We need an open three-pole fuse disconnector for low-voltage switchboards. Panel builders will use it on feeders where the load is already off: the electrician works one lever on the right, sees that all three poles are open, then changes fuses. It has to stay open by itself. It's a workhorse at the cheaper end of the middle market, about 10,000 a year, sold without fuses. Worn contacts should be replaceable with ordinary tools.

Ratings are 250 A, 380 V, 50 Hz, and 20 kA fault current with fuses in. It takes standard size 1 blade fuses (135 mm long, blades 6 x 20). I want a visible gap of at least 30 mm, 8 mm of air between live and earthed metal, and 12.5 mm over insulation. Terminals may rise 65 K at most, indoors at up to 40 °C. The lever's metal must be earthed, with an M8 earth point on the frame. Plan for 2,000 operations. One hand should manage it with under 200 N, and 250 N at the grip against either end of the stroke mustn't bend anything.

It bolts to the board with four M8 bolts on 230 x 330 mm. Supply comes in at the top and the load leaves at the bottom, on M10 cable lugs up to 25 mm wide. Poles are 85 mm apart, and the lug faces sit 58 ±2 mm off the wall. Cables can pull 200 N on a lug, and fitters tighten those bolts to 30 N m. The bay is 300 wide and 400 high, centred on the bolts; only the lever and what carries it may stand outside it, on the right. There's 260 mm of depth, including the lever's swing. One fitter holds it up while starting the bolts, so keep it under 6.5 kg.

## Design

**What the board and the hand ask for**

The switch breaks no load, so it needs no arc chute or snap action. It needs low-resistance contacts, a wide gap and a drive that can't fall shut. The hard limits are 260 mm of depth, 200 N at the hand and 8 mm of air to earthed steel.

**One straight line from cable to cable**

1. *Blade and fuse in series.* Each pole runs from the top terminal through jaw, blade, hinge, upper clip, fuse and lower clip to the bottom terminal. This takes 324 mm of the 400 mm height. A carrier that lifts the fuses out would be shorter. It would slide six fuse contacts at an estimated 120 N a leaf, against three jaws at 90 N: 2.7 times the grip, and likely over 200 N at the hand.

2. *Copper sections.* Terminals are 25 x 4 mm: 250 A / 100 mm² = 2.5 A/mm². Blades are 25 x 3 mm. Between hinge and jaw, their tightest section is beside a rivet hole. With the edge's bevels taken off, 63.3 mm² is left: 250 / 63.3 = 3.9 A/mm².

3. *Jaws and clips.* The posts are bent from 2.5 mm copper, with leaves 20 mm wide. Copper alone relaxes, so an open ring of 2.8 mm spring wire squeezes each jaw and clip. The jaws have a free gap of 2 mm for the 3 mm blade. The clips narrow to 4.9 mm for the 6 mm fuse blade.

4. *Locating the fuse.* Ledges set its depth, and end stops 143 mm apart leave a 135 mm fuse 4 mm each way. At worst 14 mm of blade lies in a clip.

5. *Hinges that carry current.* A braid would be one more part to fatigue and bolt on. Instead, two spherical washers press the hinge cheeks on the blade with about 400 N. The fitter runs the nut down until they lie flat, backs it off half a turn and locks it.

**Getting the stroke into 260 mm**

6. *A separate lever shaft.* A lever fixed to the blades, with the hand 152 mm from their hinge, would need 28 N m / 0.152 m = 184 N. That is close to the limit, and only friction and weight would hold it open. I put a 14 mm shaft 56 mm off the wall and join it to the blades by cranks and links. The sweep is 56 + 175 = 231 mm.

7. *Linkage.* Cranks of 20 mm throw and links 56.2 mm long turn 120° of lever into 56° of blade, which opens about 39 mm. As the blades meet the jaws, the link acts 19.3 mm from the shaft and 29.9 mm from the hinge. The hand gives 28 x 19.3 / 29.9 / 0.152 = 119 N. The 28 N m is an estimate.

8. *Staying open.* The cranks stop 12° past dead centre. A closing push on the blades then only drives the lever harder into its stop, and the lever's weight acts the same way.

9. *Stops.* 250 N at the grip, 152 mm from the shaft, is 38 N m. Open, a cam finger meets a tab on the right bracket 18 mm behind the shaft, with 2.1 kN. Closed, the crank tails meet the base plate about 44 mm behind the shaft, with 0.86 kN. A 5 mm spring pin joins lever socket and shaft: 38 N m / 14 mm = 2.7 kN a side, against 8.8 kN.

**Keeping three phases and the steel apart**

10. *Crossbar.* The steel washers beside each live lug touch the rod, so a steel rod would join the phases. I use a 10 mm pultruded glass-fibre rod. The links pull with 28 N m / 29.9 mm = 936 N. An outer blade takes a third, 42.5 mm from its link: 13.3 N m, or 135 MPa. Spacers put 34.5 mm between each lug's washer and the earthed link bush.

11. *Insulators.* Nine identical moulded blocks carry the contacts. Plate 13, block to its bed 41 and bar 4 put the lug face at 58 mm. The bed keeps the bar from turning under the lug bolt.

12. *Base.* A 2.5 mm steel tray stands 13 mm off the wall. The insulator screws reach 9.4 mm behind its face and still clear the wall by 3.6 mm. A flat sheet would need separate standoffs, and one of 5 mm would add about 1.2 kg and break the mass limit.

13. *Earth.* A clinched M8 nut takes the earth bolt. A wave washer, squeezed between the shaft's stop cam and the right bracket, earths the shaft; its tracks on cam and bracket stay unpainted, and so does the underside of the bracket's foot.

**Keeping hands off the supply**

14. *Cover.* The cabinet door stands open while fuses are changed, and the supply lugs and jaws are still live then. A clear polycarbonate cover stays on over them, its front 14 mm ahead of the jaws. The blades swing in through slots 8 to 9 mm wide, and the crank tails through slots of 8 mm, too narrow for a finger. Between the insulators the cover's lower wall reaches down to 16 mm from the base; ending level with the insulators' tops, it would leave 44 mm for a hand. Two steel pillars between the poles carry it, 22 mm from live metal, and it comes off only with a screwdriver. Its top is open for the cables. A lug's barrel may reach out past it, so the panel builder sleeves the barrels.

15. *Padlock.* The dead centre holds the lever against the blades, but not against another hand. Open, 8 mm holes in the stop cam and the right bracket line up 22 mm from the shaft, for a padlock with a 6 mm shackle. Its 2 mm of play lets the cranks back by 5°, still 7° past dead centre. 250 N at the grip puts 38 N m / 22 mm = 1.7 kN on the shackle.

**Making 10,000 a year**

- Base plate: blanked, drawn, trimmed and pierced from S355, then zinc plated. Threads are self-clinching nuts.
- Posts: progressive die, one thickness throughout, tinned.
- Brackets: progressive die from S355, zinc plated; the right one is then painted.
- Labels: die-cut polyester film.
- Terminals, bridges, blades, links, cranks, lug cheeks and cam: blanked flat, with rounded corners and sound webs round the holes.
- Insulators, spacers, lug bushes and caps: compression-moulded BMC, cored, with draft on the deeper faces. The grip is bakelite.
- Rings: wire former. Spherical washers: crowned soft, then hardened.
- Link bushes: sintered and oiled. Link pins: cold headed.
- Cover: injection-moulded in clear polycarbonate, with draft.
- Shaft, socket, rods and pillars: sawn and machined bar. Cranks and cam are welded to the shaft before plating.
- Bought: M6 screws, nuts and washers, M10 washers, rivets, E-clips, spring pin, wave washer and clinch nuts.

**Building it up**

1. Press the nuts into the base.
2. Thread each ring through its post. Bolt post, bar and insulator together from behind.
3. Screw the nine insulators on loosely.
4. Fit stop rivet, brackets, wave washer and drive pin to the welded shaft, and screw the brackets down.
5. Rivet the lugs to the blades. Stack blades, washers, spacers and links on the rod, and tighten the caps to 1.5 N m with thread lock.
6. Lower the crossbar in, fit the hinge screws and set their pressure.
7. Pin the links to the cranks.
8. Tighten the insulators with the blades closed and dummy fuses in, so that each pole lines up.
9. Fit the lever and labels.
10. Screw in the pillars with thread lock, and fit the cover. The panel builder takes it off to bolt on the supply cables, then puts it back.

**Against the brief**

- Mounting on 230 x 330 mm, 85 mm poles, M10 lugs up to 25 mm wide, at 58 mm against 58 ±2: met.
- Bay: met. The shaft reaches 134 of 150 mm left of centre, and the cover 198 of 200 mm up. Only the lever and its shaft stand outside, on the right; closed, the grip's end is nearly 230 mm above centre there.
- Depth: met, 231 of 260 mm.
- Mass: met, about 5.8 kg against 6.5.
- Visible gap: met, about 39 mm against 30.
- Air to earth: met, 10 mm at worst against 8, from middle post to shaft. Over insulation: met, more than 25 mm against 12.5.
- Stays open: met, by the dead centre.
- Size 1 fuses: they go in, with 14 mm or more in each clip, but the clips' spacing isn't standard: open, see below.
- Hand force: 119 N estimated, to be tested.
- 250 N at the stops: to be tested. I estimate 0.6 of yield at the bracket's corner.
- 200 N on a lug: 108 MPa in the terminal. Half-hard copper stands that and soft copper doesn't, so the drawing must name the temper. The insulator is to be tested, as is 30 N m on the bolt.
- 65 K rise with the cover on, 20 kA and 2,000 operations: to be tested. I expect about 130 W in all, fuses included.
- Earthed lever and M8 point: provided; the resistance through the wave washer is to be tested.
- Replaceable contacts: met. Posts unscrew, and the crossbar comes apart at its caps.
- Cost: not costed; the parts must be priced at 10,000 a year before release.

Weak spots, still open:

- The clips stand 99 mm apart inside, against 80 in a standard base for this fuse. A standard gauge will fail, and the fuse has less contact length. The clip leaves must reach further in, unless the buyer agrees to the spacing.
- Play and flexing may leave the blades about 5 mm short of home, with some 17 mm still in the jaws. The play must be added up from the tolerances, and the heating tested there.
- Half a degree of error in a jaw's foot bend could cut its leaf force from 90 to 55 N, so every jaw's free gap must be gauged.
- Hinge pressure depends on the fitter. It needs resetting yearly, when jaws and pivots are greased; the buyer must be asked about that upkeep.
- The base stands off the wall, so its M8 bolts take 8 N m at most. Bushes behind the holes would cure it, but aren't in the model yet.
- Below the cover, live parts are open while the switch is closed. The cabinet door must cover them and be locked, which the buyer has yet to confirm.
- A finger pushed in behind the shaft and bent up under the cover's lower edge could still reach a live jaw. The cover's lower wall must come down until a 12 mm test finger can't pass.
- From above, a hand could reach past the cables to the live terminals, about 20 mm inside the cover's open top. The panel builder must close it round the cables with insulating sheet; that too is still to be agreed.

design.py (build123d, millimetres) builds the pieces and their assembly, and ends with product, the parts list, where each made piece names the folder of its shop programs. Its other words: bodies: what moves as one, the first standing still; joins: how the copies of a body hold; joints: a tree, each at 0 in the pose drawn; holds_by: the pair that keeps a setting, or hand, or load; flexible: thin and springy; stops: copies that meet at the end of a range; loops: pins that close a linkage; order: each copy with the way it comes from, and how far; show: about six seconds of the product at work; stands: false if it is held, hung or bolted down; mounted: what a wall, door or bench holds; part_of: the larger machine; yearly: how many are made in a year; spec: the ratings, loads, sizes and flows of such a product; tools: tool points with their payload. Part 1 of 2:

FILE: design.py
"""Open three-pole 250 A fuse disconnector with a side lever.

Places are on the panel: x to the right, y up, z out from the wall, zero amid the mounting holes.
"""
from cmath import phase, rect
from collections import namedtuple
from math import acos, asin, cos, degrees, radians, sin, tan

from build123d import *


PITCH = 85
POLES = (-PITCH, 0, PITCH)
DRIVES = (-PITCH / 2, PITCH / 2)  # cranks and links lie between the poles
SIDES = (-1, 1)
TOP_ROW, MIDDLE_ROW, BOTTOM_ROW, SPARE_ROW = 133, 34, -100, -137
ROWS = (TOP_ROW, MIDDLE_ROW, BOTTOM_ROW)
SHAFT_Y, SHAFT_Z, SHAFT_D = 76, 56, 14
DRAFT, SLIM_DRAFT = 1, 0.6

# Bought fasteners
M6, M6_FIT, M6_CLEAR, WASHER_T, NUT_H = 6, 6.2, 6.6, 1.6, 5.2
LONG_SCREW, SHORT_SCREW, SCREW_THREAD = 25, 12, 18  # the blades turn on the long screw's plain shank
PRESS_NUT_HOLE = 8.7  # self-clinching nuts behind the base

# Base plate
BASE_W, BASE_L, BASE_CORNER, RIM_R = 252, 353, 16, 6
BASE_H, BASE_T, GROOVE_DEPTH = 13, 2.5, 5
EDGE_BREAK = 0.3  # coined on both sides of the rim and the openings
MOUNT_X, MOUNT_Y, MOUNT_D = 230, 330, 9  # for M8 bolts, tightened to 8 N m at most: the plate stands off the wall
GROOVE_W, GROOVE_L, GROOVE_R = 26, 327, 2
SLOT_W, SLOTS = 13.5, ((101, 155), (2, 56), (-155, -80))  # they keep the base away from the live screws
WINDOW_W, WINDOW, WINDOW_R = 22.5, (64, 116), 3
M8, EARTH_HOLE, EARTH_NUT_H, EARTH_SHANK = 8, 10.5, 5.5, 2.2  # a clinch nut in the sixth spare hole; the earth bolt is packed with the terminal bolts
LABEL_W, LABEL_L, LABEL_T, LABEL_Y = 49, 25, 0.2, -36

# Insulator
BLOCK_W, BLOCK_L, EARS_W, EAR_R, EAR_PITCH = 35, 40, 66, 6, 50
TONGUE_W, POST_SCREW_PITCH = 14, 16
BLOCK_H, EAR_H, BED_DEPTH, BED_PLAY = 44, 14, 3, 0.2  # the bed keeps terminal or bridge from turning
HOLLOW_W, HOLLOW_L, HOLLOW_H, HOLLOW_R = 22, 31, 31.5, 4  # it hides the live screw heads
BED_Z = BASE_H + BLOCK_H - BED_DEPTH

# Terminals and bridges: the copper bars under the posts
TERMINAL_W, TERMINAL_HOLE, TERMINAL_Y, TERMINAL_END, TERMINAL_R = 25, 11, 35, 45.5, 3  # for a cable lug M10
COPPER_T, COPPER_R, BRIDGE_END = 4, 2, 19  # 250 A is 2.5 A/mm2 in a terminal, and 3.3 beside its screws
POST_Z = BED_Z + COPPER_T

# Contact posts
POST_T, POST_R, POST_W, LEAF_W, FLARE_R = 2.5, 2.5, 28, 20, 6
SHOULDER_Z, SHOULDER_ANGLE, HINGE_H = 10.5, 42, 33
NECK_W = POST_W - 2 * (POST_T + POST_R)
BLADE_T = 3
Leaves = namedtuple("Leaves", "root_gap throat_gap throat_z flare_l flare_angle")
JAW = Leaves(BLADE_T, BLADE_T, 44, 7.5, 18)
JAW_SET = 0.7  # degrees by which each leaf is bent further in than it sits: the free gap is 2
HINGE = Leaves(BLADE_T, BLADE_T, HINGE_H, 0, 0)
CLIP = Leaves(5.8, 4.9, 41, 10.5, 10)  # NH1 fuse, IEC 60269-2: blades 6 x 20, 135 over both, 18 in each clip
LEDGE_W, LEDGE_L, LEDGE_Z = 5, 5, 29.5  # lanced across the slot: it seats the fuse's blade level with the clip's top
END_STOP_Z, END_STOP_W, END_STOP_L, END_STOP_R = 35, 8, 3, 2  # bent across each clip's far end: the two centre the fuse
CLIP_OFFSET = 15  # of hinge and clip, on the middle post
HINGE_Y, HINGE_Z = MIDDLE_ROW + CLIP_OFFSET, POST_Z + HINGE_H
DOME_D, DOME_HOLE, DOME_T, DOME_H = 18, 6.4, 0.8, 1.3
DOME_SQUEEZE = 0.26  # below the free crown, 400 N: the nut is run down until both washers lie flat, then back half a turn

# Ring springs of jaws and clips
WIRE_D, RING_R, RING_TILT = 2.8, 12.5, 15
SEAT_HOLE, SEAT_D, SEAT_Z = 2, 3.7, 35.5  # countersunk seats for the ring's ends
RING_BITE, RING_LIFT = 0.45, 0.4  # the wire's end lies so far into its seat, and above the seat's middle
EYE_D, EYE_X, EYE_Y = 4, 8.3, -5.6  # the ring is threaded through both shoulders, and swung up into its seats

# Blade and lug, about the hinge
BLADE_L, BAR_ALONG = 96, 29
BLADE_W, HEEL_R, TIP_R, BEVEL_W, BEVEL_ANGLE = 25, 11, 3, 3, 15
CHEEK_T, CHEEK_R, RIVET_D, RIVET_PITCH, DISC_D = 1.5, 15, 3, 21, 27
BAR_OUT, RIVET_DROP, HUB_D, HUB_L = 20, 23, 14, 5.4
BAR_Y, BAR_Z = HINGE_Y + BAR_ALONG, HINGE_Z + BAR_OUT
CHEEK_X = BLADE_T / 2 + CHEEK_T

# Crossbar
TIE_D, BAR_BORE = 10, 10.2  # an insulating rod carries the links' force to the blades
TIE_PITCH, TIE_THREAD, TIE_CHAMFER, CAP_DEPTH = 1.5, 12, 1, 10  # M10: the caps draw the stack tight
BAR_WASHER_D, BAR_WASHER_T = 18, 1.6
BUSH_D, BUSH_COLLAR_D, BUSH_L = 13.2, 16, 6.8
SPACER_L = PITCH / 2 - CHEEK_X - BAR_WASHER_T - BUSH_L / 2
SPACER_D, SPACER_TIP_D, SPACER_CORE_D, RIBS, RIB_T = 18, 15, 14.5, 6, 2.6
CAP_D, CAP_L = 20, 13
CAP_X = PITCH + CHEEK_X + BAR_WASHER_T
TIE_L = 2 * (CAP_X + CAP_DEPTH - 1)

# Cover over the supply lugs and jaws
COVER_W, COVER_L, COVER_H, COVER_T, COVER_R = 210, 87, 103, 2.5, 6
COVER_TOP, COVER_Z = 198, 21
COVER_STEP_W, COVER_STEP_L, COVER_STEP_H, COVER_RIM_H = 42, 45, 39, 8  # its rim steps out over the insulators, and reaches down between them
CRANK_PASS_W, CRANK_PASS_H = 8, 60  # the crank tails swing in through the lower wall
PASS_L, PASS_W = 35, 10  # the blades swing in through these slots, which keep fingers out
PILLAR_Y, PILLAR_AF, PILLAR_STUD, PILLAR_TAP = 160, 13, 7, 12
PILLAR_L = COVER_Z + COVER_H - COVER_T - BASE_H
PILLAR_PLACES = [(x, PILLAR_Y) for x in DRIVES]

# Drive
TRAVEL = 120
SHAFT_LEFT, SHAFT_RIGHT, SHAFT_CHAMFER = -134, 187, 0.8
BRACKET_W, BRACKET_X, BRACKET_FOOT, BRACKET_R = 40, 121, 19, 7
LEFT_BRACKET_T, RIGHT_BRACKET_T = 3, 3.5  # the right one takes the hand's force at the open stop
BRACKET_SCREW_X, BRACKET_SCREW_PITCH, BEARING_D = 110, 26, 14.4
STOP_RIVET_D, RIVET_HEAD = 4, 1.75
STOP_RIVET_X = -(BRACKET_X - RIVET_HEAD * STOP_RIVET_D / 2)
WAVE_D, WAVE_BORE, WAVE_T, WAVE_H = 22, 15.2, 0.25, 0.9  # 1.58 free: 35 N between cam and bracket earth the lever
CAM_T, CAM_R, CAM_REACH = 4, 15, 22  # its finger ends the opening stroke
TAB_W, TAB_L, TAB_BEHIND = 10, 7, 18  # lanced from the right bracket behind the shaft
LOCK_OUT, LOCK_EAR_R, LOCK_D = 22, 9, 8  # open, a padlock's shackle goes through cam and right bracket
CRANK_T, CRANK_BORE, NOSE_R = 3, 14.1, 12.5
CRANK_R, CRANK_ANGLE = 20, 5  # open, the crank stands 12 degrees past dead centre
CRANK_HUB_R, TAIL_R = SHAFT_Y - WINDOW[0], 4  # closed, the tail's flank meets the window's lower edge
LINK_T, LINK_X, LINK_EYE_R, PIN_PLAY = 1.5, 1.7, 9, 0.2
PIN_D, PIN_L, PIN_HEAD_D, PIN_HEAD_H = 6, 10, 9, 1.5
PIN_GROOVE_D, PIN_GROOVE_W, PIN_GRIP = 5, 0.75, 6.6  # E-clip DIN 6799 5
PIN = rect(CRANK_R, radians(CRANK_ANGLE))  # from the shaft, as y + iz
PIN_Y, PIN_Z = SHAFT_Y + PIN.real, SHAFT_Z + PIN.imag
LINK = complex(BAR_Y - PIN_Y, BAR_Z - PIN_Z)
LINK_L, LINK_ANGLE = abs(LINK), degrees(phase(LINK))

# Lever
LEVER_X, LEVER_TILT, LEVER_LEAN = 200, 32, 11
SOCKET_X, SOCKET_L, SOCKET_D, SOCKET_BORE = 168, 45, 20, 14.2
DRIVE_NOTCH_W, SLIT_W, SLIT_L = 5.2, 1.5, 12.5
SLIT_Y = (DRIVE_NOTCH_W - SLIT_W) / 2
SOCKET_DEPTH, SLIT_DEPTH, DRIVE_PIN_D, DRIVE_PIN_X = 20, 1, 5, 3
LEVER_SCREW_X, SPOT_D, SPOT_DEPTH = 12, 10.5, 1.4  # a screw from behind, tapped into the shaft, keeps the socket on
DRILL_POINT = SOCKET_BORE / 2 * tan(radians(20))
ROD_D, ROD_L, ROD_SEAT = 15, 109, 15.1
STUD_D, STUD_L, RUN_OUT, GRIP_DEPTH = 12, 28, 3, 52  # M12
MOUTH_D, MOUTH_L = 12.4, RUN_OUT + 1  # the grip clears the thread's run-out and seats on the shoulder
GRIP_L, GRIP_BELLY, GRIP_FOOT_D, GRIP_D, GRIP_TOP_D = 68, 46, 17, 25, 13
ROD_IN_SOCKET = Pos(LEVER_X - SOCKET_X, 0, 0) * Rot(0, 0, -LEVER_LEAN) * Rot(-90, 0, 0)
CROSS_HOLES = ((STOP_RIVET_X, STOP_RIVET_D + 0.1), (SOCKET_X + DRIVE_PIN_X, DRIVE_PIN_D), (SOCKET_X + LEVER_SCREW_X, M6))

UP = (Align.CENTER, Align.CENTER, Align.MIN)
DOWN = (Align.CENTER, Align.CENTER, Align.MAX)
END_FOOT, MIDDLE_FOOT = SlotCenterToCenter(POST_SCREW_PITCH, TONGUE_W, rotation=90), Rectangle(NECK_W, 2 * CLIP_OFFSET)
NUT_PLACES = [(x + side * EAR_PITCH / 2, y) for y in ROWS for x in POLES for side in SIDES]
*SPARE_PLACES, EARTH_PLACE = [(x + side * EAR_PITCH / 2, SPARE_ROW) for x in POLES for side in SIDES]
BRACKET_PLACES = [(side * BRACKET_SCREW_X, SHAFT_Y + end * BRACKET_SCREW_PITCH / 2) for side in SIDES for end in SIDES]


def hull(*circles):
    """The outline that wraps circles (x, y, radius), listed anticlockwise."""
    with BuildSketch() as outline:
        with BuildLine():
            flanks = []
            for (x0, y0, r0), (x1, y1, r1) in zip(circles, circles[1:] + circles[:1]):
                span = Vector(x1 - x0, y1 - y0)
                out = span.normalized().rotate(Axis.Z, -degrees(acos((r0 - r1) / span.length)))
                flanks.append(Line(Vector(x0, y0) + r0 * out, Vector(x1, y1) + r1 * out))
            for flank, following in zip(flanks, flanks[1:] + flanks[:1]):
                TangentArc(flank @ 1, following @ 0, tangent=flank % 1)
        make_face()
    return outline.sketch


def tray(inset):
    """All that lies behind the base plate's front face (inset 0) or its back face (inset BASE_T)."""
    with BuildPart() as form:
        with BuildSketch():
            RectangleRounded(BASE_W - 2 * inset, BASE_L - 2 * inset, BASE_CORNER - inset)
        extrude(amount=BASE_H - inset)
        fillet(form.edges().group_by(Axis.Z)[-1], RIM_R - inset)
        spread = 2 * inset * tan(radians(22.5))
        with BuildSketch(Plane.XY.offset(BASE_H - inset)):
            with GridLocations(PITCH, 0, 3, 1):
                SlotOverall(GROOVE_L + spread, GROOVE_W + spread, rotation=90)
        extrude(amount=-GROOVE_DEPTH, taper=45, mode=Mode.SUBTRACT)
        floors = form.faces().filter_by(Plane.XY).group_by(Axis.Z)[1]
        fillet(floors.edges(), GROOVE_R + inset)
        face = form.faces().filter_by(Plane.XY).sort_by(Axis.Z)[-1]
        fillet(face.inner_wires().edges(), GROOVE_R + BASE_T - inset)
    return form.part


def clinch_holes():
    """Their edges stay square, for the nuts to bite."""
    with BuildSketch() as holes:
        with Locations(NUT_PLACES + BRACKET_PLACES + PILLAR_PLACES):
            Circle(PRESS_NUT_HOLE / 2)
        with Locations(EARTH_PLACE):
            Circle(EARTH_HOLE / 2)
    return holes.sketch


def base_openings():
    with BuildSketch() as openings:
        with GridLocations(MOUNT_X, MOUNT_Y, 2, 2):
            Circle(MOUNT_D / 2)
        with Locations(SPARE_PLACES):
            Circle(M6_CLEAR / 2)
        for low, high in SLOTS:
            with Locations([(x, (low + high) / 2) for x in POLES]):
                RectangleRounded(SLOT_W, high - low, WINDOW_R)
        with Locations([(x, sum(WINDOW) / 2) for x in DRIVES]):
            RectangleRounded(WINDOW_W, WINDOW[1] - WINDOW[0], WINDOW_R)
    return openings.sketch


def make_base_plate():
    with BuildPart() as base:
        add(tray(0))
        add(tray(BASE_T), mode=Mode.SUBTRACT)
        extrude(base_openings(), BASE_H, dir=(0, 0, 1), mode=Mode.SUBTRACT)
        chamfer(base.edges(Select.NEW) + base.faces().sort_by(Axis.Z)[0].edges(), EDGE_BREAK)
        extrude(clinch_holes(), BASE_H, dir=(0, 0, 1), mode=Mode.SUBTRACT)
    return base.part


def make_label():
    with BuildPart() as label:
        with BuildSketch():
            RectangleRounded(LABEL_W, LABEL_L, 1)
        extrude(amount=LABEL_T)
    return label.part


def make_insulator():
    with BuildPart() as block:
        with BuildSketch():
            RectangleRounded(EARS_W, BLOCK_L, EAR_R)
        extrude(amount=EAR_H, taper=DRAFT)
        with BuildSketch():
            Rectangle(BLOCK_W, BLOCK_L)
        extrude(amount=BLOCK_H, taper=DRAFT)
        with BuildSketch():
            RectangleRounded(HOLLOW_W, HOLLOW_L, HOLLOW_R)
        extrude(amount=HOLLOW_H, taper=DRAFT, mode=Mode.SUBTRACT)
        with BuildSketch(Plane.XY.offset(BLOCK_H)) as bed:
            with Locations((0, -(LEAF_W + BED_PLAY) / 2)):
                Rectangle(TERMINAL_W + BED_PLAY, BLOCK_L, align=(Align.CENTER, Align.MIN))
            Rectangle(TONGUE_W + BED_PLAY, BLOCK_L)
            fillet(bed.vertices().group_by(Axis.Y)[1], COPPER_R)
        extrude(amount=-BED_DEPTH, mode=Mode.SUBTRACT)
        with BuildSketch(Plane.XY.offset(EAR_H)):
            with GridLocations(EAR_PITCH, 0, 2, 1):
                Circle(M6_CLEAR / 2)
        extrude(amount=-EAR_H, taper=-DRAFT, mode=Mode.SUBTRACT)
        with BuildSketch(Plane.XY.offset(BLOCK_H)):
            with GridLocations(0, POST_SCREW_PITCH, 1, 2):
                Circle(M6_CLEAR / 2)
        extrude(amount=HOLLOW_H - BLOCK_H, taper=-DRAFT, mode=Mode.SUBTRACT)
    return block.part


def copper_bar(end):
    """A bar that lies in the insulator's bed, with a tongue in its channel."""
    with BuildSketch() as bar:
        with Locations((0, -LEAF_W / 2)):
            RectangleRounded(TERMINAL_W, end + LEAF_W / 2, TERMINAL_R, align=(Align.CENTER, Align.MIN))
        add(END_FOOT)
        fillet(bar.vertices().filter_by_position(Axis.X, -TONGUE_W / 2, TONGUE_W / 2).group_by(Axis.Y)[-1], COPPER_R)
        with GridLocations(0, POST_SCREW_PITCH, 1, 2):
            Circle(M6_FIT / 2, mode=Mode.SUBTRACT)
    return bar.sketch


def make_terminal():
    with BuildPart() as terminal:
        extrude(copper_bar(TERMINAL_END), COPPER_T)
        with Locations((0, TERMINAL_Y)):
            Hole(TERMINAL_HOLE / 2)
    return terminal.part


def make_bridge():
    waist_r = CLIP_OFFSET - LEAF_W / 2
    with BuildPart() as bridge:
        with BuildSketch() as outline:
            add(copper_bar(BRIDGE_END))
            with GridLocations(NECK_W + 2 * waist_r, 0, 2, 1):
                Circle(waist_r, mode=Mode.SUBTRACT)
            fillet(outline.vertices().filter_by_position(Axis.Y, -waist_r, waist_r).filter_by(lambda corner: abs(corner.X) > NECK_W / 2 + 1), COPPER_R)
        extrude(amount=COPPER_T)
    return bridge.part


def leaf_line(form):
    """Corners (x, z) of a leaf's middle line: foot, wall, shoulder, contact face and flare."""
    wall, root, throat, flare = (POST_W - POST_T) / 2, (form.root_gap + POST_T) / 2, (form.throat_gap + POST_T) / 2, radians(form.flare_angle)
    line = [(0, POST_T / 2), (wall, POST_T / 2), (wall, SHOULDER_Z), (root, SHOULDER_Z + (wall - root) / tan(radians(SHOULDER_ANGLE))), (throat, form.throat_z)]
    return line + [(throat + form.flare_l * sin(flare), form.throat_z + form.flare_l * cos(flare))] if form.flare_l else line


def on_leaf(form, height):
    """On the outer face of the right leaf: x runs down the leaf, y along the pole, z outward."""
    root, throat = (Vector(x, 0, z) for x, z in leaf_line(form)[3:5])
    along = (throat - root).normalized()
    out = along.rotate(Axis.Y, 90)
    return Plane(throat - (form.throat_z - height) * along + POST_T / 2 * out, x_dir=-along, z_dir=out)


def leaf(form):
    with BuildPart() as strip:
        with BuildSketch(Plane.XZ):
            with BuildLine():
                FilletPolyline(leaf_line(form), radius=POST_R + POST_T / 2)
            trace(line_width=POST_T)
        extrude(amount=LEAF_W / 2, both=True)
    return strip.part


def sprung_leaves(form):
    """Two flared leaves, with the eyes and seats of a ring spring."""
    with BuildPart() as leaves:
        add(leaf(form))
        tip = leaves.faces().sort_by(Axis.Z)[-1]
        fillet(tip.edges().sort_by(SortBy.LENGTH)[:2], FLARE_R)
        with Locations(on_leaf(form, SEAT_Z)):
            CounterSinkHole(SEAT_HOLE / 2, SEAT_D / 2, POST_T + 1, 90)
        eye_z = SHOULDER_Z + ((POST_W - POST_T) / 2 - EYE_X) / tan(radians(SHOULDER_ANGLE))
        with Locations(Pos(EYE_X, EYE_Y, eye_z) * Rot(0, 90 - SHOULDER_ANGLE, 0)):
            Cylinder(EYE_D / 2, 2 * POST_T, mode=Mode.SUBTRACT)
        mirror(about=Plane.YZ)
    return leaves.part


def clip_leaves():
    """The fuse lies toward -y; the right leaf carries its ledge and its end stop."""
    with BuildPart() as leaves:
        add(sprung_leaves(CLIP))
        with Locations(on_leaf(CLIP, LEDGE_Z)):
            Box(LEDGE_L, LEDGE_W, POST_T, align=(Align.MIN, Align.CENTER, Align.MAX), mode=Mode.SUBTRACT)
            Box(POST_T, LEDGE_W, LEDGE_L + POST_T / 2, align=DOWN)
        with BuildSketch(on_leaf(CLIP, END_STOP_Z) * Plane.YZ.location):
            with Locations((LEAF_W / 2, -POST_T - END_STOP_R)):
                Circle(END_STOP_R + POST_T)
                Circle(END_STOP_R, mode=Mode.SUBTRACT)
                Rectangle(LEAF_W, LEAF_W, align=Align.MIN, mode=Mode.INTERSECT)
                with Locations((END_STOP_R, 0)):
                    Rectangle(POST_T, END_STOP_L, align=(Align.MIN, Align.MAX))
        extrude(amount=END_STOP_W / 2, both=True)
    return leaves.part


def hinge_leaves():
    with BuildPart() as leaves:
        add(leaf(HINGE))
        with Locations(Pos(BLADE_T / 2, 0, HINGE_H) * Rot(0, 90, 0)):
            Cylinder(LEAF_W / 2, POST_T, align=UP)
            Cylinder(M6_FIT / 2, POST_T, align=UP, mode=Mode.SUBTRACT)
        mirror(about=Plane.YZ)
    return leaves.part


def contact_post(foot, *leaves):
    with BuildPart() as body:
        extrude(foot, POST_T)
        add(leaves)
        with GridLocations(0, POST_SCREW_PITCH, 1, 2):
            Cylinder(M6_FIT / 2, POST_T, align=UP, mode=Mode.SUBTRACT)
    return body.part


def make_jaw_post():
    return contact_post(END_FOOT, sprung_leaves(JAW))


def make_clip_post():
    return contact_post(END_FOOT, clip_leaves())


def make_middle_post():
    return contact_post(MIDDLE_FOOT, Pos(0, CLIP_OFFSET) * hinge_leaves(), Pos(0, -CLIP_OFFSET) * clip_leaves())


def ring_end(form):
    """Half the angle over which a ring spring is open."""
    return degrees(asin((on_leaf(form, SEAT_Z).origin.X - RING_BITE) / RING_R))


def ring_in_post(form):
    return Pos(0, 0, on_leaf(form, SEAT_Z).origin.Z + RING_LIFT) * Rot(90 - RING_TILT, 0, 0) * Pos(0, -RING_R * cos(radians(ring_end(form))))


def ring_spring(form):
    with BuildPart() as ring:
        with BuildSketch(Plane.XZ.rotated((0, 0, 90 + ring_end(form)))):
            with Locations((RING_R, 0)):
                Circle(WIRE_D / 2)
        revolve(axis=Axis.Z, revolution_arc=360 - 2 * ring_end(form))
    return ring.part


def make_jaw_spring():
    return ring_spring(JAW)


def make_clip_spring():
    return ring_spring(CLIP)


def dome(inset):
    """The ball that bounds the spherical washer outside (inset 0) or inside (inset DOME_T)."""
    rise = DOME_H - DOME_T
    radius = (rise**2 + (DOME_D / 2) ** 2) / (2 * rise)
    return Pos(0, 0, rise - radius) * Solid.make_sphere(radius + DOME_T - inset)


def make_spherical_washer():
    with BuildPart() as washer:
        Cylinder(DOME_D / 2, DOME_H, align=UP)
        add(dome(0), mode=Mode.INTERSECT)
        add(dome(DOME_T), mode=Mode.SUBTRACT)
        Hole(DOME_HOLE / 2)
    return washer.part


def make_blade():
    edge, tip, bevel = HEEL_R - BLADE_W, BLADE_L - TIP_R, BEVEL_W * tan(radians(BEVEL_ANGLE))
    with BuildPart() as blade:
        extrude(hull((0, 0, HEEL_R), (HEEL_R, edge + TIP_R, TIP_R), (tip, edge + TIP_R, TIP_R), (tip, HEEL_R - TIP_R, TIP_R)), BLADE_T, dir=(0, 0, 1))
        with BuildSketch(Plane.YZ):
            Polygon((edge, 0), (edge + BEVEL_W, 0), (edge, bevel), align=None)
            Polygon((edge, BLADE_T), (edge, BLADE_T - bevel), (edge + BEVEL_W, BLADE_T), align=None)
        extrude(amount=BLADE_L, both=True, mode=Mode.SUBTRACT)
        Hole(M6_FIT / 2)
        with Locations((BAR_ALONG, BAR_OUT - RIVET_DROP)), GridLocations(RIVET_PITCH, 0, 2, 1):
            Hole(RIVET_D / 2 + 0.05)
    return blade.part


def make_lug_cheek():
    rivets = [(side * RIVET_PITCH / 2, -RIVET_DROP) for side in SIDES]
    with BuildPart() as cheek:
        extrude(hull((0, 0, CHEEK_R), *[(x, y, CHEEK_R - RIVET_PITCH / 2) for x, y in rivets]), CHEEK_T, dir=(0, 0, 1))
        Hole(HUB_D / 2 + 0.1)
        with Locations(rivets):
            Hole(RIVET_D / 2 + 0.05)
    return cheek.part


def make_lug_bush():
    with BuildPart() as bush:
        Cylinder(DISC_D / 2, BLADE_T)
        split(bisect_by=Plane.XZ.offset(BAR_OUT - HEEL_R - 0.3), keep=Keep.BOTTOM)  # the flat lies along the blade's back
        Cylinder(HUB_D / 2, HUB_L)
        Cone(BAR_BORE / 2 + HUB_L * tan(radians(DRAFT)), BAR_BORE / 2, HUB_L, mode=Mode.SUBTRACT)
    return bush.part


def make_spacer():
    with BuildPart() as spacer:
        with BuildSketch():
            with PolarLocations(0, RIBS // 2, angular_range=180):
                Rectangle(SPACER_D + 2, RIB_T)
        extrude(amount=SPACER_L, taper=SLIM_DRAFT)
        Cone(SPACER_D / 2, SPACER_TIP_D / 2, SPACER_L, align=UP, mode=Mode.INTERSECT)
        with BuildSketch():
            Circle(SPACER_CORE_D / 2)
        extrude(amount=SPACER_L, taper=SLIM_DRAFT)
        Cone(BAR_BORE / 2 + SPACER_L * tan(radians(SLIM_DRAFT)), BAR_BORE / 2, SPACER_L, align=UP, mode=Mode.SUBTRACT)
    return spacer.part


def make_link_bush():
    with BuildPart() as bush:
        Cylinder(BUSH_D / 2, BUSH_L)
        Cylinder(BUSH_COLLAR_D / 2, CRANK_T)
        Hole(BAR_BORE / 2)
    return bush.part


def make_cap():
    with BuildPart() as cap:
        Cylinder(CAP_D / 2, CAP_L - CAP_D / 2, align=UP)
        with Locations((0, 0, CAP_L - CAP_D / 2)):
            Sphere(CAP_D / 2, arc_size1=0, align=UP)
        Cylinder(TIE_D / 2, CAP_DEPTH, align=UP, mode=Mode.SUBTRACT)
    return cap.part


def make_tie_rod():
    with BuildPart() as rod:
        Cylinder(TIE_D / 2, TIE_L, align=UP)
        chamfer(rod.edges().filter_by(GeomType.CIRCLE), TIE_CHAMFER)
    return rod.part


def make_link():
    with BuildPart() as link:
        with BuildSketch():
            SlotCenterPoint((LINK_L / 2, 0), (0, 0), 2 * LINK_EYE_R)
        extrude(amount=LINK_T)
        Hole((PIN_D + PIN_PLAY) / 2)
        with Locations((LINK_L, 0)):
            Hole((BUSH_D + PIN_PLAY) / 2)
    return link.part


def make_link_pin():
    with BuildPart() as pin:
        Cylinder(PIN_D / 2, PIN_L, align=DOWN)
        chamfer(pin.edges().sort_by(Axis.Z)[0], 0.8)
        Cylinder(PIN_HEAD_D / 2, PIN_HEAD_H, align=UP)
        chamfer(pin.edges().sort_by(Axis.Z)[-1], 0.5)
        with Locations((0, 0, -PIN_GRIP)):
            Cylinder(PIN_D / 2, PIN_GROOVE_W, align=DOWN, mode=Mode.SUBTRACT)
            Cylinder(PIN_GROOVE_D / 2, PIN_GROOVE_W, align=DOWN)
    return pin.part


def make_crank():
    tail = (TAIL_R - CRANK_HUB_R, BASE_H - BASE_T - SHAFT_Z, TAIL_R)
    with BuildPart() as crank:
        extrude(hull((0, 0, CRANK_HUB_R), tail, (PIN.real, PIN.imag, NOSE_R)), CRANK_T, dir=(0, 0, 1))
        Hole(CRANK_BORE / 2)
        with Locations((PIN.real, PIN.imag)):
            Hole((PIN_D + PIN_PLAY) / 2)
    return crank.part


def make_stop_cam():
    """As it stands with the switch open: the finger's flank lies on the bracket's tab."""
    with BuildPart() as cam:
        with BuildSketch() as outline:
            with Locations((-TAB_W / 2, 0)):
                Rectangle(CAM_R - TAB_W / 2, CAM_REACH, align=Align.MAX)
            Circle(CAM_R)
            with Locations((0, LOCK_OUT / 2)):
                SlotCenterToCenter(LOCK_OUT, 2 * LOCK_EAR_R, rotation=90)
            fillet(outline.vertices().filter_by_position(Axis.Y, -CAM_REACH, -CAM_R / 2), CAM_T / 2)
        extrude(amount=CAM_T)
        with Locations((0, LOCK_OUT)):
            Hole(LOCK_D / 2)
        Hole(CRANK_BORE / 2)
    return cam.part


def make_shaft():
    with BuildPart() as shaft:
        with BuildSketch(Plane.YZ.offset(SHAFT_LEFT)):
            Circle(SHAFT_D / 2)
        extrude(amount=SHAFT_RIGHT - SHAFT_LEFT)
        chamfer(shaft.edges().filter_by(GeomType.CIRCLE), SHAFT_CHAMFER)
        for x, d in CROSS_HOLES:
            with Locations((x, 0)):
                Hole(d / 2)
    return shaft.part


def bracket(thickness):
    """The upright's inner face is x = 0, and the foot runs to -x."""
    middle, height = thickness / 2, SHAFT_Z - BASE_H
    with BuildPart() as angle:
        with BuildSketch(Plane.XZ):
            with BuildLine():
                FilletPolyline((-BRACKET_FOOT, middle), (middle, middle), (middle, height), radius=thickness + middle)
            trace(line_width=thickness)
        extrude(amount=BRACKET_W / 2, both=True)
        fillet(angle.edges().filter_by(Axis.Z).group_by(Axis.X)[0], BRACKET_R)
        with Locations(Pos(0, 0, height) * Rot(0, 90, 0)):
            Cylinder(BRACKET_W / 2, thickness, align=UP)
            Cylinder(BEARING_D / 2, thickness, align=UP, mode=Mode.SUBTRACT)
        with Locations((BRACKET_SCREW_X - BRACKET_X, 0)), GridLocations(0, BRACKET_SCREW_PITCH, 1, 2):
            Hole(M6_CLEAR / 2)
    return angle.part


def make_left_bracket():
    return bracket(LEFT_BRACKET_T)


def make_right_bracket():
    with BuildPart() as angle:
        add(bracket(RIGHT_BRACKET_T))
        with Locations((RIGHT_BRACKET_T, 0, SHAFT_Z - BASE_H - TAB_BEHIND)):
            Box(RIGHT_BRACKET_T, TAB_W, TAB_L, align=(Align.MAX, Align.CENTER, Align.MAX), mode=Mode.SUBTRACT)
            Box(TAB_L + RIGHT_BRACKET_T / 2, TAB_W, RIGHT_BRACKET_T, align=(Align.MAX, Align.CENTER, Align.CENTER))
        with Locations(Pos(0, 0, SHAFT_Z - BASE_H + LOCK_OUT) * Rot(0, 90, 0)):
            Cylinder(LOCK_EAR_R, RIGHT_BRACKET_T, align=UP)
            Cylinder(LOCK_D / 2, RIGHT_BRACKET_T, align=UP, mode=Mode.SUBTRACT)
    return angle.part


def make_socket():
    """Its mouth is x = 0, and the rod stands toward +y."""
    with BuildPart() as socket:
        with BuildSketch(Plane.YZ):
            Circle(SOCKET_D / 2)
        extrude(amount=SOCKET_L)
        chamfer(socket.edges().filter_by(GeomType.CIRCLE), 0.5)
        with BuildSketch():
            Polygon((0, 0), (SOCKET_DEPTH + DRILL_POINT, 0), (SOCKET_DEPTH, SOCKET_BORE / 2), (0, SOCKET_BORE / 2), align=None)
        revolve(axis=Axis.X, mode=Mode.SUBTRACT)
        with BuildSketch():
            SlotCenterToCenter(2 * DRIVE_PIN_X, DRIVE_NOTCH_W)
        extrude(amount=SOCKET_D, both=True, mode=Mode.SUBTRACT)
        with BuildSketch(Plane.XY.offset(SOCKET_D / 2 - SLIT_DEPTH)):
            with Locations((0, SLIT_Y)):
                SlotOverall(2 * SLIT_L, SLIT_W)
        extrude(amount=SOCKET_D, mode=Mode.SUBTRACT)
        with Locations(Pos(LEVER_SCREW_X, 0, -SOCKET_D / 2) * Rot(180, 0, 0)):
            CounterBoreHole(M6_CLEAR / 2, SPOT_D / 2, SPOT_DEPTH, SOCKET_D / 2)
        with Locations(ROD_IN_SOCKET):
            Cylinder(ROD_SEAT / 2, SOCKET_D, align=UP, mode=Mode.SUBTRACT)
    return socket.part


def make_lever_rod():
    with BuildPart() as rod:
        Cylinder(ROD_D / 2, ROD_L, align=UP)
        Cylinder(STUD_D / 2, ROD_L + STUD_L, align=UP)
        chamfer(rod.edges().sort_by(Axis.Z)[-1], 1.2)
    return rod.part


def make_grip():
    with BuildPart() as grip:
        with BuildSketch(Plane.XZ):
            Polygon((STUD_D / 2, 0), (GRIP_FOOT_D / 2, 0), (GRIP_D / 2, GRIP_BELLY), (GRIP_TOP_D / 2, GRIP_L), (0, GRIP_L),
                    (0, GRIP_DEPTH), (STUD_D / 2 - 1.5, GRIP_DEPTH), (STUD_D / 2 - 1, STUD_L + 2), (STUD_D / 2, STUD_L + 2), align=None)
        revolve(axis=Axis.Z)
        fillet(grip.edges().sort_by(Axis.Z)[-1], 0.8)
        Cone(MOUTH_D / 2 + MOUTH_L * tan(radians(DRAFT)), MOUTH_D / 2, MOUTH_L, align=UP, mode=Mode.SUBTRACT)
    return grip.part


def make_cover():
    """Half of a long box: y = 0 is the open end, where the cables enter, and z = 0 the rim."""
    with BuildPart() as cover:
        with BuildSketch():
            RectangleRounded(COVER_W, 2 * COVER_L, COVER_R)
        extrude(amount=COVER_H, taper=DRAFT)
        fillet(cover.faces().sort_by(Axis.Z)[-1].edges(), 1.5)
        with BuildSketch():
            RectangleRounded(COVER_W - 2 * COVER_T, 2 * (COVER_L - COVER_T), COVER_R - COVER_T)
        extrude(amount=COVER_H - COVER_T, taper=DRAFT, mode=Mode.SUBTRACT)
        split(bisect_by=Plane.XZ, keep=Keep.TOP)
        with Locations((0, -COVER_L)):
            Box(COVER_W + 2, 2 * COVER_STEP_L, COVER_RIM_H, align=UP, mode=Mode.SUBTRACT)
        with Locations([(x, -COVER_L) for x in POLES]):
            Box(COVER_STEP_W, 2 * COVER_STEP_L, COVER_STEP_H, align=UP, mode=Mode.SUBTRACT)
        with Locations([(x, -COVER_L) for x in DRIVES]):
            Box(CRANK_PASS_W, COVER_STEP_L, CRANK_PASS_H, align=UP, mode=Mode.SUBTRACT)
        with BuildSketch():
            with Locations([(x, -COVER_L) for x in POLES]):
                SlotOverall(2 * PASS_L, PASS_W, rotation=90)
        extrude(amount=COVER_H, taper=SLIM_DRAFT, mode=Mode.SUBTRACT)
        with Locations([(x, y - COVER_TOP) for x, y in PILLAR_PLACES]):
            Hole(M6_CLEAR / 2)
    return cover.part


def make_pillar():
    with BuildPart() as pillar:
        with BuildSketch():
            RegularPolygon(PILLAR_AF / 2, 6, major_radius=False)
        extrude(amount=PILLAR_L)
        Cylinder(M6 / 2, PILLAR_STUD, align=DOWN)
        chamfer(pillar.edges().sort_by(Axis.Z)[0], 0.8)
        with Locations((0, 0, PILLAR_L)):
            Cylinder(M6 / 2, PILLAR_TAP, align=DOWN, mode=Mode.SUBTRACT)
    return pillar.part


def make_screw(length):
    """Slotted round-head screw M6, GOST 17473."""
    with BuildPart() as screw:
        Cylinder(5, 4.2, align=UP)
        fillet(screw.edges().sort_by(Axis.Z)[-1], 3.5)
        with Locations((0, 0, 4.2)):
            Box(10, 1.6, 2.3, align=DOWN, mode=Mode.SUBTRACT)
        Cylinder(M6 / 2, length, align=DOWN)
    return screw.part


def make_nut():
    with BuildPart() as nut:
        Cylinder(5.8, NUT_H, align=UP)
        chamfer(nut.edges().filter_by(GeomType.CIRCLE), 0.7)
        with BuildSketch():
            RegularPolygon(5, 6, major_radius=False)
        extrude(amount=NUT_H, mode=Mode.INTERSECT)
        Hole(M6 / 2)
    return nut.part


def make_washer(outside, bore, thickness):
    with BuildPart() as washer:
        Cylinder(outside / 2, thickness, align=UP)
        Hole(bore / 2)
    return washer.part


def make_press_nut(thread_d, outside, height, hole, shank):
    with BuildPart() as nut:
        Cylinder(outside / 2, height, align=UP)
        Cylinder(hole / 2, shank, align=DOWN)
        Hole(thread_d / 2)
    return nut.part


def make_rivet(d, grip):
    rim = RIVET_HEAD * d / 2
    with BuildPart() as rivet:
        with BuildSketch(Plane.XZ):
            with BuildLine():
                RadiusArc((0, 0.6 * d), (rim, 0), 0.94 * d)
                Polyline((rim, 0), (d / 2, 0), (d / 2, -grip), (rim, -grip))
                RadiusArc((rim, -grip), (0, -grip - 0.6 * d), 0.94 * d)
                Line((0, -grip - 0.6 * d), (0, 0.6 * d))
            make_face()
        revolve(axis=Axis.Z)
    return rivet.part


def make_e_clip():
    with BuildPart() as clip:
        with BuildSketch():
            Circle(5.5)
            Circle(PIN_GROOVE_D / 2, mode=Mode.SUBTRACT)
            Rectangle(5.5, 4.1, align=(Align.MIN, Align.CENTER), mode=Mode.SUBTRACT)
        extrude(amount=0.7)
    return clip.part


def make_drive_pin():
    with BuildPart() as pin:
        Cylinder(DRIVE_PIN_D / 2, SOCKET_D, align=DOWN)
        chamfer(pin.edges().filter_by(GeomType.CIRCLE), 1, 0.5)
        Hole(DRIVE_PIN_D / 2 - 1)
        with Locations((0, -DRIVE_PIN_D / 2)):
            Box(0.6, DRIVE_PIN_D, SOCKET_D, align=DOWN, mode=Mode.SUBTRACT)
    return pin.part


def make_lock_washer():
    with BuildPart() as washer:
        Cylinder(5.9, WASHER_T, align=UP)
        Hole(3.4)
        with Locations(Location((5.9, 0, WASHER_T / 2), (30, 0, 0))):
            Box(5.9, 0.4, 4 * WASHER_T, mode=Mode.SUBTRACT)
    return washer.part


def make_wave_washer():
    wave = (WAVE_H - WAVE_T) / 2
    turns = [radians(angle) for angle in range(0, 360, 10)]
    rims = [Edge.make_spline([(d / 2 * cos(a), d / 2 * sin(a), wave + wave * cos(3 * a)) for a in turns], periodic=True) for d in (WAVE_BORE, WAVE_D)]
    with BuildPart() as washer:
        extrude(Face.make_surface_from_curves(*rims), WAVE_T, dir=(0, 0, 1))
    return washer.part


WALL = Pos(0, 0, BASE_L / 2) * Rot(90, 0, 0)  # the panel hangs upright


def at(x, y, z):
    return WALL * Pos(x, y, z)


def edgewise(x, y, z):
    """For a plate that stands edge-on to the base: its x runs up the panel, its z to the right."""
    return at(x, y, z) * Plane.YZ.location


def facing(side, x, y, z):
    """For a round piece whose z points to the left (-1) or right (1)."""
    return at(x, y, z) * Rot(0, 90 * side, 0)


def on_shaft(x):
    """On the shaft's axis, with y along the lever."""
    return at(x, SHAFT_Y, SHAFT_Z) * Rot(LEVER_TILT, 0, 0)

if __name__ == "__main__":
    insulator, jaw_post, middle_post, clip_post = make_insulator(), make_jaw_post(), make_middle_post(), make_clip_post()
    jaw_spring, clip_spring, dome_washer = make_jaw_spring(), make_clip_spring(), make_spherical_washer()
    blade, cheek, lug_bush, crank, label = make_blade(), make_lug_cheek(), make_lug_bush(), make_crank(), make_label()
    spacer, link_bush, cap, link, link_pin = make_spacer(), make_link_bush(), make_cap(), make_link(), make_link_pin()
    terminal, bridge = make_terminal(), make_bridge()
    screw, short_screw, nut = make_screw(LONG_SCREW), make_screw(SHORT_SCREW), make_nut()
    press_nut, earth_nut = make_press_nut(M6, 11, 4, PRESS_NUT_HOLE, 0.9), make_press_nut(M8, 12.7, EARTH_NUT_H, EARTH_HOLE, EARTH_SHANK)
    washer, bar_washer = make_washer(12, 6.4, WASHER_T), make_washer(BAR_WASHER_D, 10.5, BAR_WASHER_T)
    lock_washer, lug_rivet, e_clip = make_lock_washer(), make_rivet(RIVET_D, 2 * CHEEK_X), make_e_clip()
    pillar, cover_screw = make_pillar(), make_screw(SHORT_SCREW)

    over, half_turn = Rot(180, 0, 0), Rot(0, 0, 180)
    beds = [at(x, y, BED_Z) * Rot(0, 0, 180 if y == BOTTOM_ROW else 0) for y in ROWS for x in POLES]
    jaws = [at(x, TOP_ROW, POST_Z) for x in POLES]
    upper_clips = [at(x, MIDDLE_ROW - CLIP_OFFSET, POST_Z) for x in POLES]
    lower_clips = [at(x, BOTTOM_ROW, POST_Z) * half_turn for x in POLES]
    post_screws = [(x, y + end * POST_SCREW_PITCH / 2) for y in ROWS for x in POLES for end in SIDES]
    hinges = list(zip(POLES, (-1, 1, 1)))  # the side of each screw's head
    hinge_x = BLADE_T / 2 + POST_T
    clamp_x = hinge_x + DOME_H - DOME_SQUEEZE
    lever = on_shaft(SOCKET_X) * ROD_IN_SOCKET

    assembly = Compound(children=[
        WALL * make_base_plate(),  # Base plate-1
        *[at(x, y, BASE_H - BASE_T) * over * press_nut for x, y in NUT_PLACES + BRACKET_PLACES + PILLAR_PLACES],  # Press nut
        at(*EARTH_PLACE, BASE_H - BASE_T) * over * earth_nut,  # Earth nut-1
        *[at(x, LABEL_Y, BASE_H) * label for x in DRIVES],  # Label
        *[bed * Pos(0, 0, BASE_H - BED_Z) * insulator for bed in beds],  # Insulator
        *[at(x, y, BASE_H + EAR_H) * washer for x, y in NUT_PLACES],  # Washer
        *[at(x, y, BASE_H + EAR_H + WASHER_T) * Rot(0, 0, 120) * screw for x, y in NUT_PLACES],  # Screw
        *[bed * terminal for bed in beds[:3] + beds[6:]],  # Terminal
        *[bed * bridge for bed in beds[3:6]],  # Bridge
        *[place * jaw_post for place in jaws],  # Jaw post
        *[at(x, MIDDLE_ROW, POST_Z) * middle_post for x in POLES],  # Middle post
        *[place * clip_post for place in lower_clips],  # Clip post
        *[place * ring_in_post(JAW) * jaw_spring for place in jaws],  # Jaw spring
        *[place * ring_in_post(CLIP) * clip_spring for place in upper_clips + lower_clips],  # Clip spring
        *[at(x, y, BASE_H + HOLLOW_H) * over * washer for x, y in post_screws],  # Washer
        *[at(x, y, BASE_H + HOLLOW_H - WASHER_T) * over * screw for x, y in post_screws],  # Screw
        *[at(x, y, POST_Z + POST_T) * lock_washer for x, y in post_screws],  # Lock washer
        *[at(x, y, POST_Z + POST_T + WASHER_T) * nut for x, y in post_screws],  # Nut
        *[edgewise(x - BLADE_T / 2, HINGE_Y, HINGE_Z) * blade for x in POLES],  # Blade
        *[facing(side, x + side * hinge_x, HINGE_Y, HINGE_Z) * dome_washer for x in POLES for side in SIDES],  # Spherical washer
        *[facing(side, x + side * clamp_x, HINGE_Y, HINGE_Z) * screw for x, side in hinges],  # Screw
        *[facing(-side, x - side * clamp_x, HINGE_Y, HINGE_Z) * washer for x, side in hinges],  # Washer
        *[facing(-side, x - side * (clamp_x + WASHER_T + k * NUT_H), HINGE_Y, HINGE_Z) * nut for x, side in hinges for k in (0, 1)],  # Nut
        *[edgewise(x + dx, BAR_Y, BAR_Z) * cheek for x in POLES for dx in (-CHEEK_X, BLADE_T / 2)],  # Lug cheek
        *[edgewise(x, BAR_Y, BAR_Z) * lug_bush for x in POLES],  # Lug bush
        *[edgewise(x + CHEEK_X, BAR_Y + end * RIVET_PITCH / 2, BAR_Z - RIVET_DROP) * lug_rivet for x in POLES for end in SIDES],  # Lug rivet
        edgewise(-TIE_L / 2, BAR_Y, BAR_Z) * make_tie_rod(),  # Tie rod-1
        *[facing(side, x + side * CHEEK_X, BAR_Y, BAR_Z) * bar_washer for x in POLES for side in SIDES],  # Crossbar washer
        *[facing(-side, x + side * (BUSH_L / 2 + SPACER_L), BAR_Y, BAR_Z) * Rot(0, 0, 90) * spacer for x in DRIVES for side in SIDES],  # Spacer
        *[edgewise(x, BAR_Y, BAR_Z) * link_bush for x in DRIVES],  # Link bush
        *[facing(side, side * CAP_X, BAR_Y, BAR_Z) * cap for side in SIDES],  # Cap
        *[edgewise(x + dx, PIN_Y, PIN_Z) * Rot(0, 0, LINK_ANGLE) * link for x in DRIVES for dx in (-LINK_X - LINK_T, LINK_X)],  # Link
        *[facing(side, x + side * PIN_GRIP / 2, PIN_Y, PIN_Z) * link_pin for x, side in zip(DRIVES, SIDES)],  # Link pin
        *[facing(-side, x - side * PIN_GRIP / 2, PIN_Y, PIN_Z) * Rot(0, 0, -90) * e_clip for x, side in zip(DRIVES, SIDES)],  # E-clip
        on_shaft(0) * make_shaft(),  # Shaft-1
        *[edgewise(x - CRANK_T / 2, SHAFT_Y, SHAFT_Z) * crank for x in DRIVES],  # Crank
        edgewise(BRACKET_X - WAVE_H - CAM_T, SHAFT_Y, SHAFT_Z) * Rot(0, 0, -TRAVEL) * make_stop_cam(),  # Stop cam-1
        edgewise(BRACKET_X - WAVE_H, SHAFT_Y, SHAFT_Z) * make_wave_washer(),  # Wave washer-1
        on_shaft(STOP_RIVET_X) * Pos(0, 0, SHAFT_D / 2) * make_rivet(STOP_RIVET_D, SHAFT_D),  # Stop rivet-1
        at(-BRACKET_X, SHAFT_Y, BASE_H) * half_turn * make_left_bracket(),  # Left bracket-1
        at(BRACKET_X, SHAFT_Y, BASE_H) * make_right_bracket(),  # Right bracket-1
        *[at(x, y, BASE_H + LEFT_BRACKET_T) * Rot(0, 0, 30) * short_screw for x, y in BRACKET_PLACES[:2]],  # Short screw
        *[at(x, y, BASE_H + RIGHT_BRACKET_T) * Rot(0, 0, -30) * short_screw for x, y in BRACKET_PLACES[2:]],  # Short screw
        on_shaft(SOCKET_X + DRIVE_PIN_X) * Pos(0, 0, SOCKET_D / 2) * make_drive_pin(),  # Drive pin-1
        on_shaft(SOCKET_X) * make_socket(),  # Socket-1
        on_shaft(SOCKET_X + LEVER_SCREW_X) * over * Pos(0, 0, SOCKET_D / 2 - SPOT_DEPTH) * short_screw,  # Short screw-5
        lever * make_lever_rod(),  # Lever rod-1
        lever * Pos(0, 0, ROD_L) * make_grip(),  # Grip-1
        *[at(x, y, BASE_H) * pillar for x, y in PILLAR_PLACES],  # Pillar
        at(0, COVER_TOP, COVER_Z) * make_cover(),  # Cover-1
        *[at(x, y, COVER_Z + COVER_H) * washer for x, y in PILLAR_PLACES],  # Washer
        *[at(x, y, COVER_Z + COVER_H + WASHER_T) * cover_screw for x, y in PILLAR_PLACES],  # Cover screw
    ])


def made(folder, material, finish, **more):
    return {"folder": folder, "material": material, "finish": finish, **more}


def thread(male, d, pitch, start, end):
    return {"male": male, "d": d, "pitch": pitch, "from": [0, 0, start], "to": [0, 0, end]}


def slotted_screw(length, grams, more=""):
    return {"bought": f"slotted round-head screw GOST 17473 M6 x {length}{more}", "material": "steel", "finish": "zinc steel", "grams": grams,
            "threads": [thread(True, M6, 1, min(0, SCREW_THREAD - length), -length)]}


def copies(name, *numbers):
    return [f"{name}-{n}" for n in numbers]


def every(name, count):
    return copies(name, *range(1, count + 1))


def point(x, y, z):
    return list(at(x, y, z).position)


def put(names, way=None, travel=40, **more):
    return {"put": names, **({"from": list(way), "travel": travel} if way else {}), **more}


FRONT, BACK, LEFT, RIGHT, ABOVE, BELOW = (0, -1, 0), (0, 1, 0), (-1, 0, 0), (1, 0, 0), (0, 0, 1), (0, 0, -1)
NOTCH_WAY, ROD_WAY = on_shaft(0).z_axis.direction, (on_shaft(0) * ROD_IN_SOCKET).z_axis.direction
POSTS = every("Jaw post", 3) + every("Middle post", 3) + every("Clip post", 3)
BARS = copies("Terminal", 1, 2, 3) + every("Bridge", 3) + copies("Terminal", 4, 5, 6)
SPRINGS = every("Jaw spring", 3) + every("Clip spring", 6)


def post_group(n):
    """Insulator n, with its bar, post and spring."""
    lower, upper = 2 * n - 1, 2 * n
    return {"group": f"post {n}", "steps": [
        put([POSTS[n - 1]]),
        put([SPRINGS[n - 1]], in_place="threaded"),  # the open ring is fed through both eyes like a key ring, then swung up until its ends snap in
        put([BARS[n - 1]], BACK),
        put(copies("Insulator", n), BACK),
        put(copies("Lock washer", lower), BELOW), put(copies("Lock washer", upper), ABOVE),
        put(copies("Nut", lower), BELOW), put(copies("Nut", upper), ABOVE),
        put(copies("Washer", 18 + lower, 18 + upper), BACK),
        put(copies("Screw", 18 + lower, 18 + upper), BACK, 60)]}


def blade_group(n):
    return {"group": f"blade {n}", "steps": [
        put(copies("Lug cheek", 2 * n - 1)),
        put(copies("Lug bush", n), RIGHT), put(copies("Blade", n), RIGHT), put(copies("Lug cheek", 2 * n), RIGHT),
        put(copies("Lug rivet", 2 * n - 1, 2 * n), RIGHT)]}


STACK = ["Crossbar washer-1", "@blade 1", "Crossbar washer-2", "Spacer-1", "Link-1", "Link bush-1", "Link-2", "Spacer-2",
         "Crossbar washer-3", "@blade 2", "Crossbar washer-4", "Spacer-3", "Link-3", "Link bush-2", "Link-4", "Spacer-4",
         "Crossbar washer-5", "@blade 3", "Crossbar washer-6", "Cap-2"]

product = {
    "name": "Three-pole 250 A fuse disconnector with side lever",
    "yearly": 10000,
    "pieces": {
        "Base plate": made("base_plate", "structural steel S355", "zinc steel"),  # all S355 pressings are of the strip grade S355MC
        "Label": made("label", "polyester film", "white plastic"),
        "Insulator": made("insulator", "BMC", "#dcd9c4 plastic"),
        "Terminal": made("terminal", "copper ETP", "tin"),
        "Bridge": made("bridge", "copper ETP", "tin"),
        "Jaw post": made("jaw_post", "copper ETP", "tin"),
        "Middle post": made("middle_post", "copper ETP", "tin"),
        "Clip post": made("clip_post", "copper ETP", "tin"),
        "Jaw spring": made("jaw_spring", "spring steel", "zinc flake"),
        "Clip spring": made("clip_spring", "spring steel", "zinc flake"),
        "Spherical washer": made("spherical_washer", "spring steel", "zinc flake", flexible=True),
        "Blade": made("blade", "copper ETP", "tin"),
        "Lug cheek": made("lug_cheek", "steel DC01", "zinc steel"),
        "Lug bush": made("lug_bush", "BMC", "#e6ded6 plastic"),
        "Spacer": made("spacer", "BMC", "#e6ded6 plastic"),
        "Cap": made("cap", "BMC", "#e6ded6 plastic", threads=[thread(False, TIE_D, TIE_PITCH, 0, CAP_DEPTH)]),
        "Tie rod": made("tie_rod", "pultruded GRP", "#c9cfae plastic",
                        threads=[thread(True, TIE_D, TIE_PITCH, 0, TIE_THREAD), thread(True, TIE_D, TIE_PITCH, TIE_L, TIE_L - TIE_THREAD)]),
        "Link bush": made("link_bush", "sintered steel", "oiled steel"),
        "Link": made("link", "steel DC01", "zinc steel"),
        "Link pin": made("link_pin", "cold-heading steel C10C", "zinc steel"),
        "Shaft": made("shaft", "structural steel S355", "#7f878c paint"),  # zinc under the paint, left bright at journals, cam and socket, which earths the lever
        "Crank": made("crank", "mild steel S235", "#7f878c paint"),
        "Stop cam": made("stop_cam", "structural steel S355", "#7f878c paint"),
        "Left bracket": made("left_bracket", "structural steel S355", "zinc steel"),
        "Right bracket": made("right_bracket", "structural steel S355", "#7f878c paint"),
        "Socket": made("socket", "structural steel S355", "#8f9597 paint"),
        "Lever rod": made("lever_rod", "structural steel S355", "#d3c7ae paint", threads=[thread(True, STUD_D, 1.75, ROD_L + STUD_L, ROD_L + RUN_OUT)]),
        "Grip": made("grip", "bakelite", "black plastic", threads=[thread(False, STUD_D, 1.75, MOUTH_L, STUD_L + 2)]),
        "Pillar": made("pillar", "mild steel S235", "zinc steel",
                       threads=[thread(True, M6, 1, -PILLAR_STUD, -1), thread(False, M6, 1, PILLAR_L, PILLAR_L - PILLAR_TAP)]),
        "Cover": made("cover", "polycarbonate", "#dfe8ea plastic"),  # a clear grade
        "Screw": slotted_screw(LONG_SCREW, 6),
        "Short screw": slotted_screw(SHORT_SCREW, 4, ", thread lock"),
        "Cover screw": slotted_screw(SHORT_SCREW, 4),
        "Nut": {"bought": "ISO4032 M6"},
        "Washer": {"bought": "ISO7089 M6"},
        "Lock washer": {"bought": "spring lock washer M6, DIN 127 B, 6.1 x 11.8 x 1.6", "material": "zinc steel", "finish": "zinc steel", "grams": 0.855},
        "Press nut": {"bought": "CLINCH M6"},
        "Crossbar washer": {"bought": "small washer ISO 7092 M10, 10.5 x 18 x 1.6", "material": "steel", "finish": "zinc steel", "grams": 2.1},
        "Lug rivet": {"bought": "RIVET 3x6"},
        "Stop rivet": {"bought": "RIVET 4x14", "finish": "#7f878c paint"},
        "E-clip": {"bought": "DIN6799 5"},
        "Drive pin": {"bought": "slotted spring pin ISO 8752 5 x 20, heavy duty, 17.54 kN", "material": "spring steel", "finish": "oiled spring steel", "grams": 1.8},
        "Wave washer": {"bought": "wave spring washer 15 x 22 x 0.25, for 15 mm shaft, 35 N", "material": "spring steel", "finish": "zinc steel", "grams": 0.39, "flexible": True},
        "Earth nut": {"bought": "self-clinching nut M8, 12.7 x 5.5, for a 10.5 hole in 2.3 sheet or more", "material": "steel", "finish": "zinc steel", "grams": 4,
                      "threads": [thread(False, M8, 1.25, EARTH_NUT_H, -EARTH_SHANK)]},
    },
    "bodies": {
        "panel": ["Base plate-1"],
        "shaft": ["Shaft-1", "Stop cam-1", "Stop rivet-1", "Drive pin-1", "Socket-1", "Short screw-5", "Lever rod-1", "Grip-1",
                  *every("Crank", 2), *every("Link pin", 2), *every("E-clip", 2)],  # the pins float in cranks and links
        "blades": ["Tie rod-1", *every("Blade", 3), *every("Lug cheek", 6), *every("Lug bush", 3), *every("Lug rivet", 6),
                   *every("Crossbar washer", 6), *every("Spacer", 4), *every("Link bush", 2), *every("Cap", 2)],
        "left links": copies("Link", 1, 2),
        "right links": copies("Link", 3, 4),
    },
    "joins": [
        *[[name, "Base plate-1", "press"] for name in every("Press nut", 24) + ["Earth nut-1"]],  # they clinch themselves into the sheet
        *[[name, "Base plate-1", "glue"] for name in every("Label", 2)],
        *[[name, "Shaft-1", "weld"] for name in ["Crank-1", "Crank-2", "Stop cam-1"]],  # 2 mm MIG fillets
        ["Lever rod-1", "Socket-1", "weld"],  # MIG fillet
        ["Drive pin-1", "Shaft-1", "press"],
        *[[ring, post, "snap"] for ring, post in zip(SPRINGS, POSTS)],
    ],
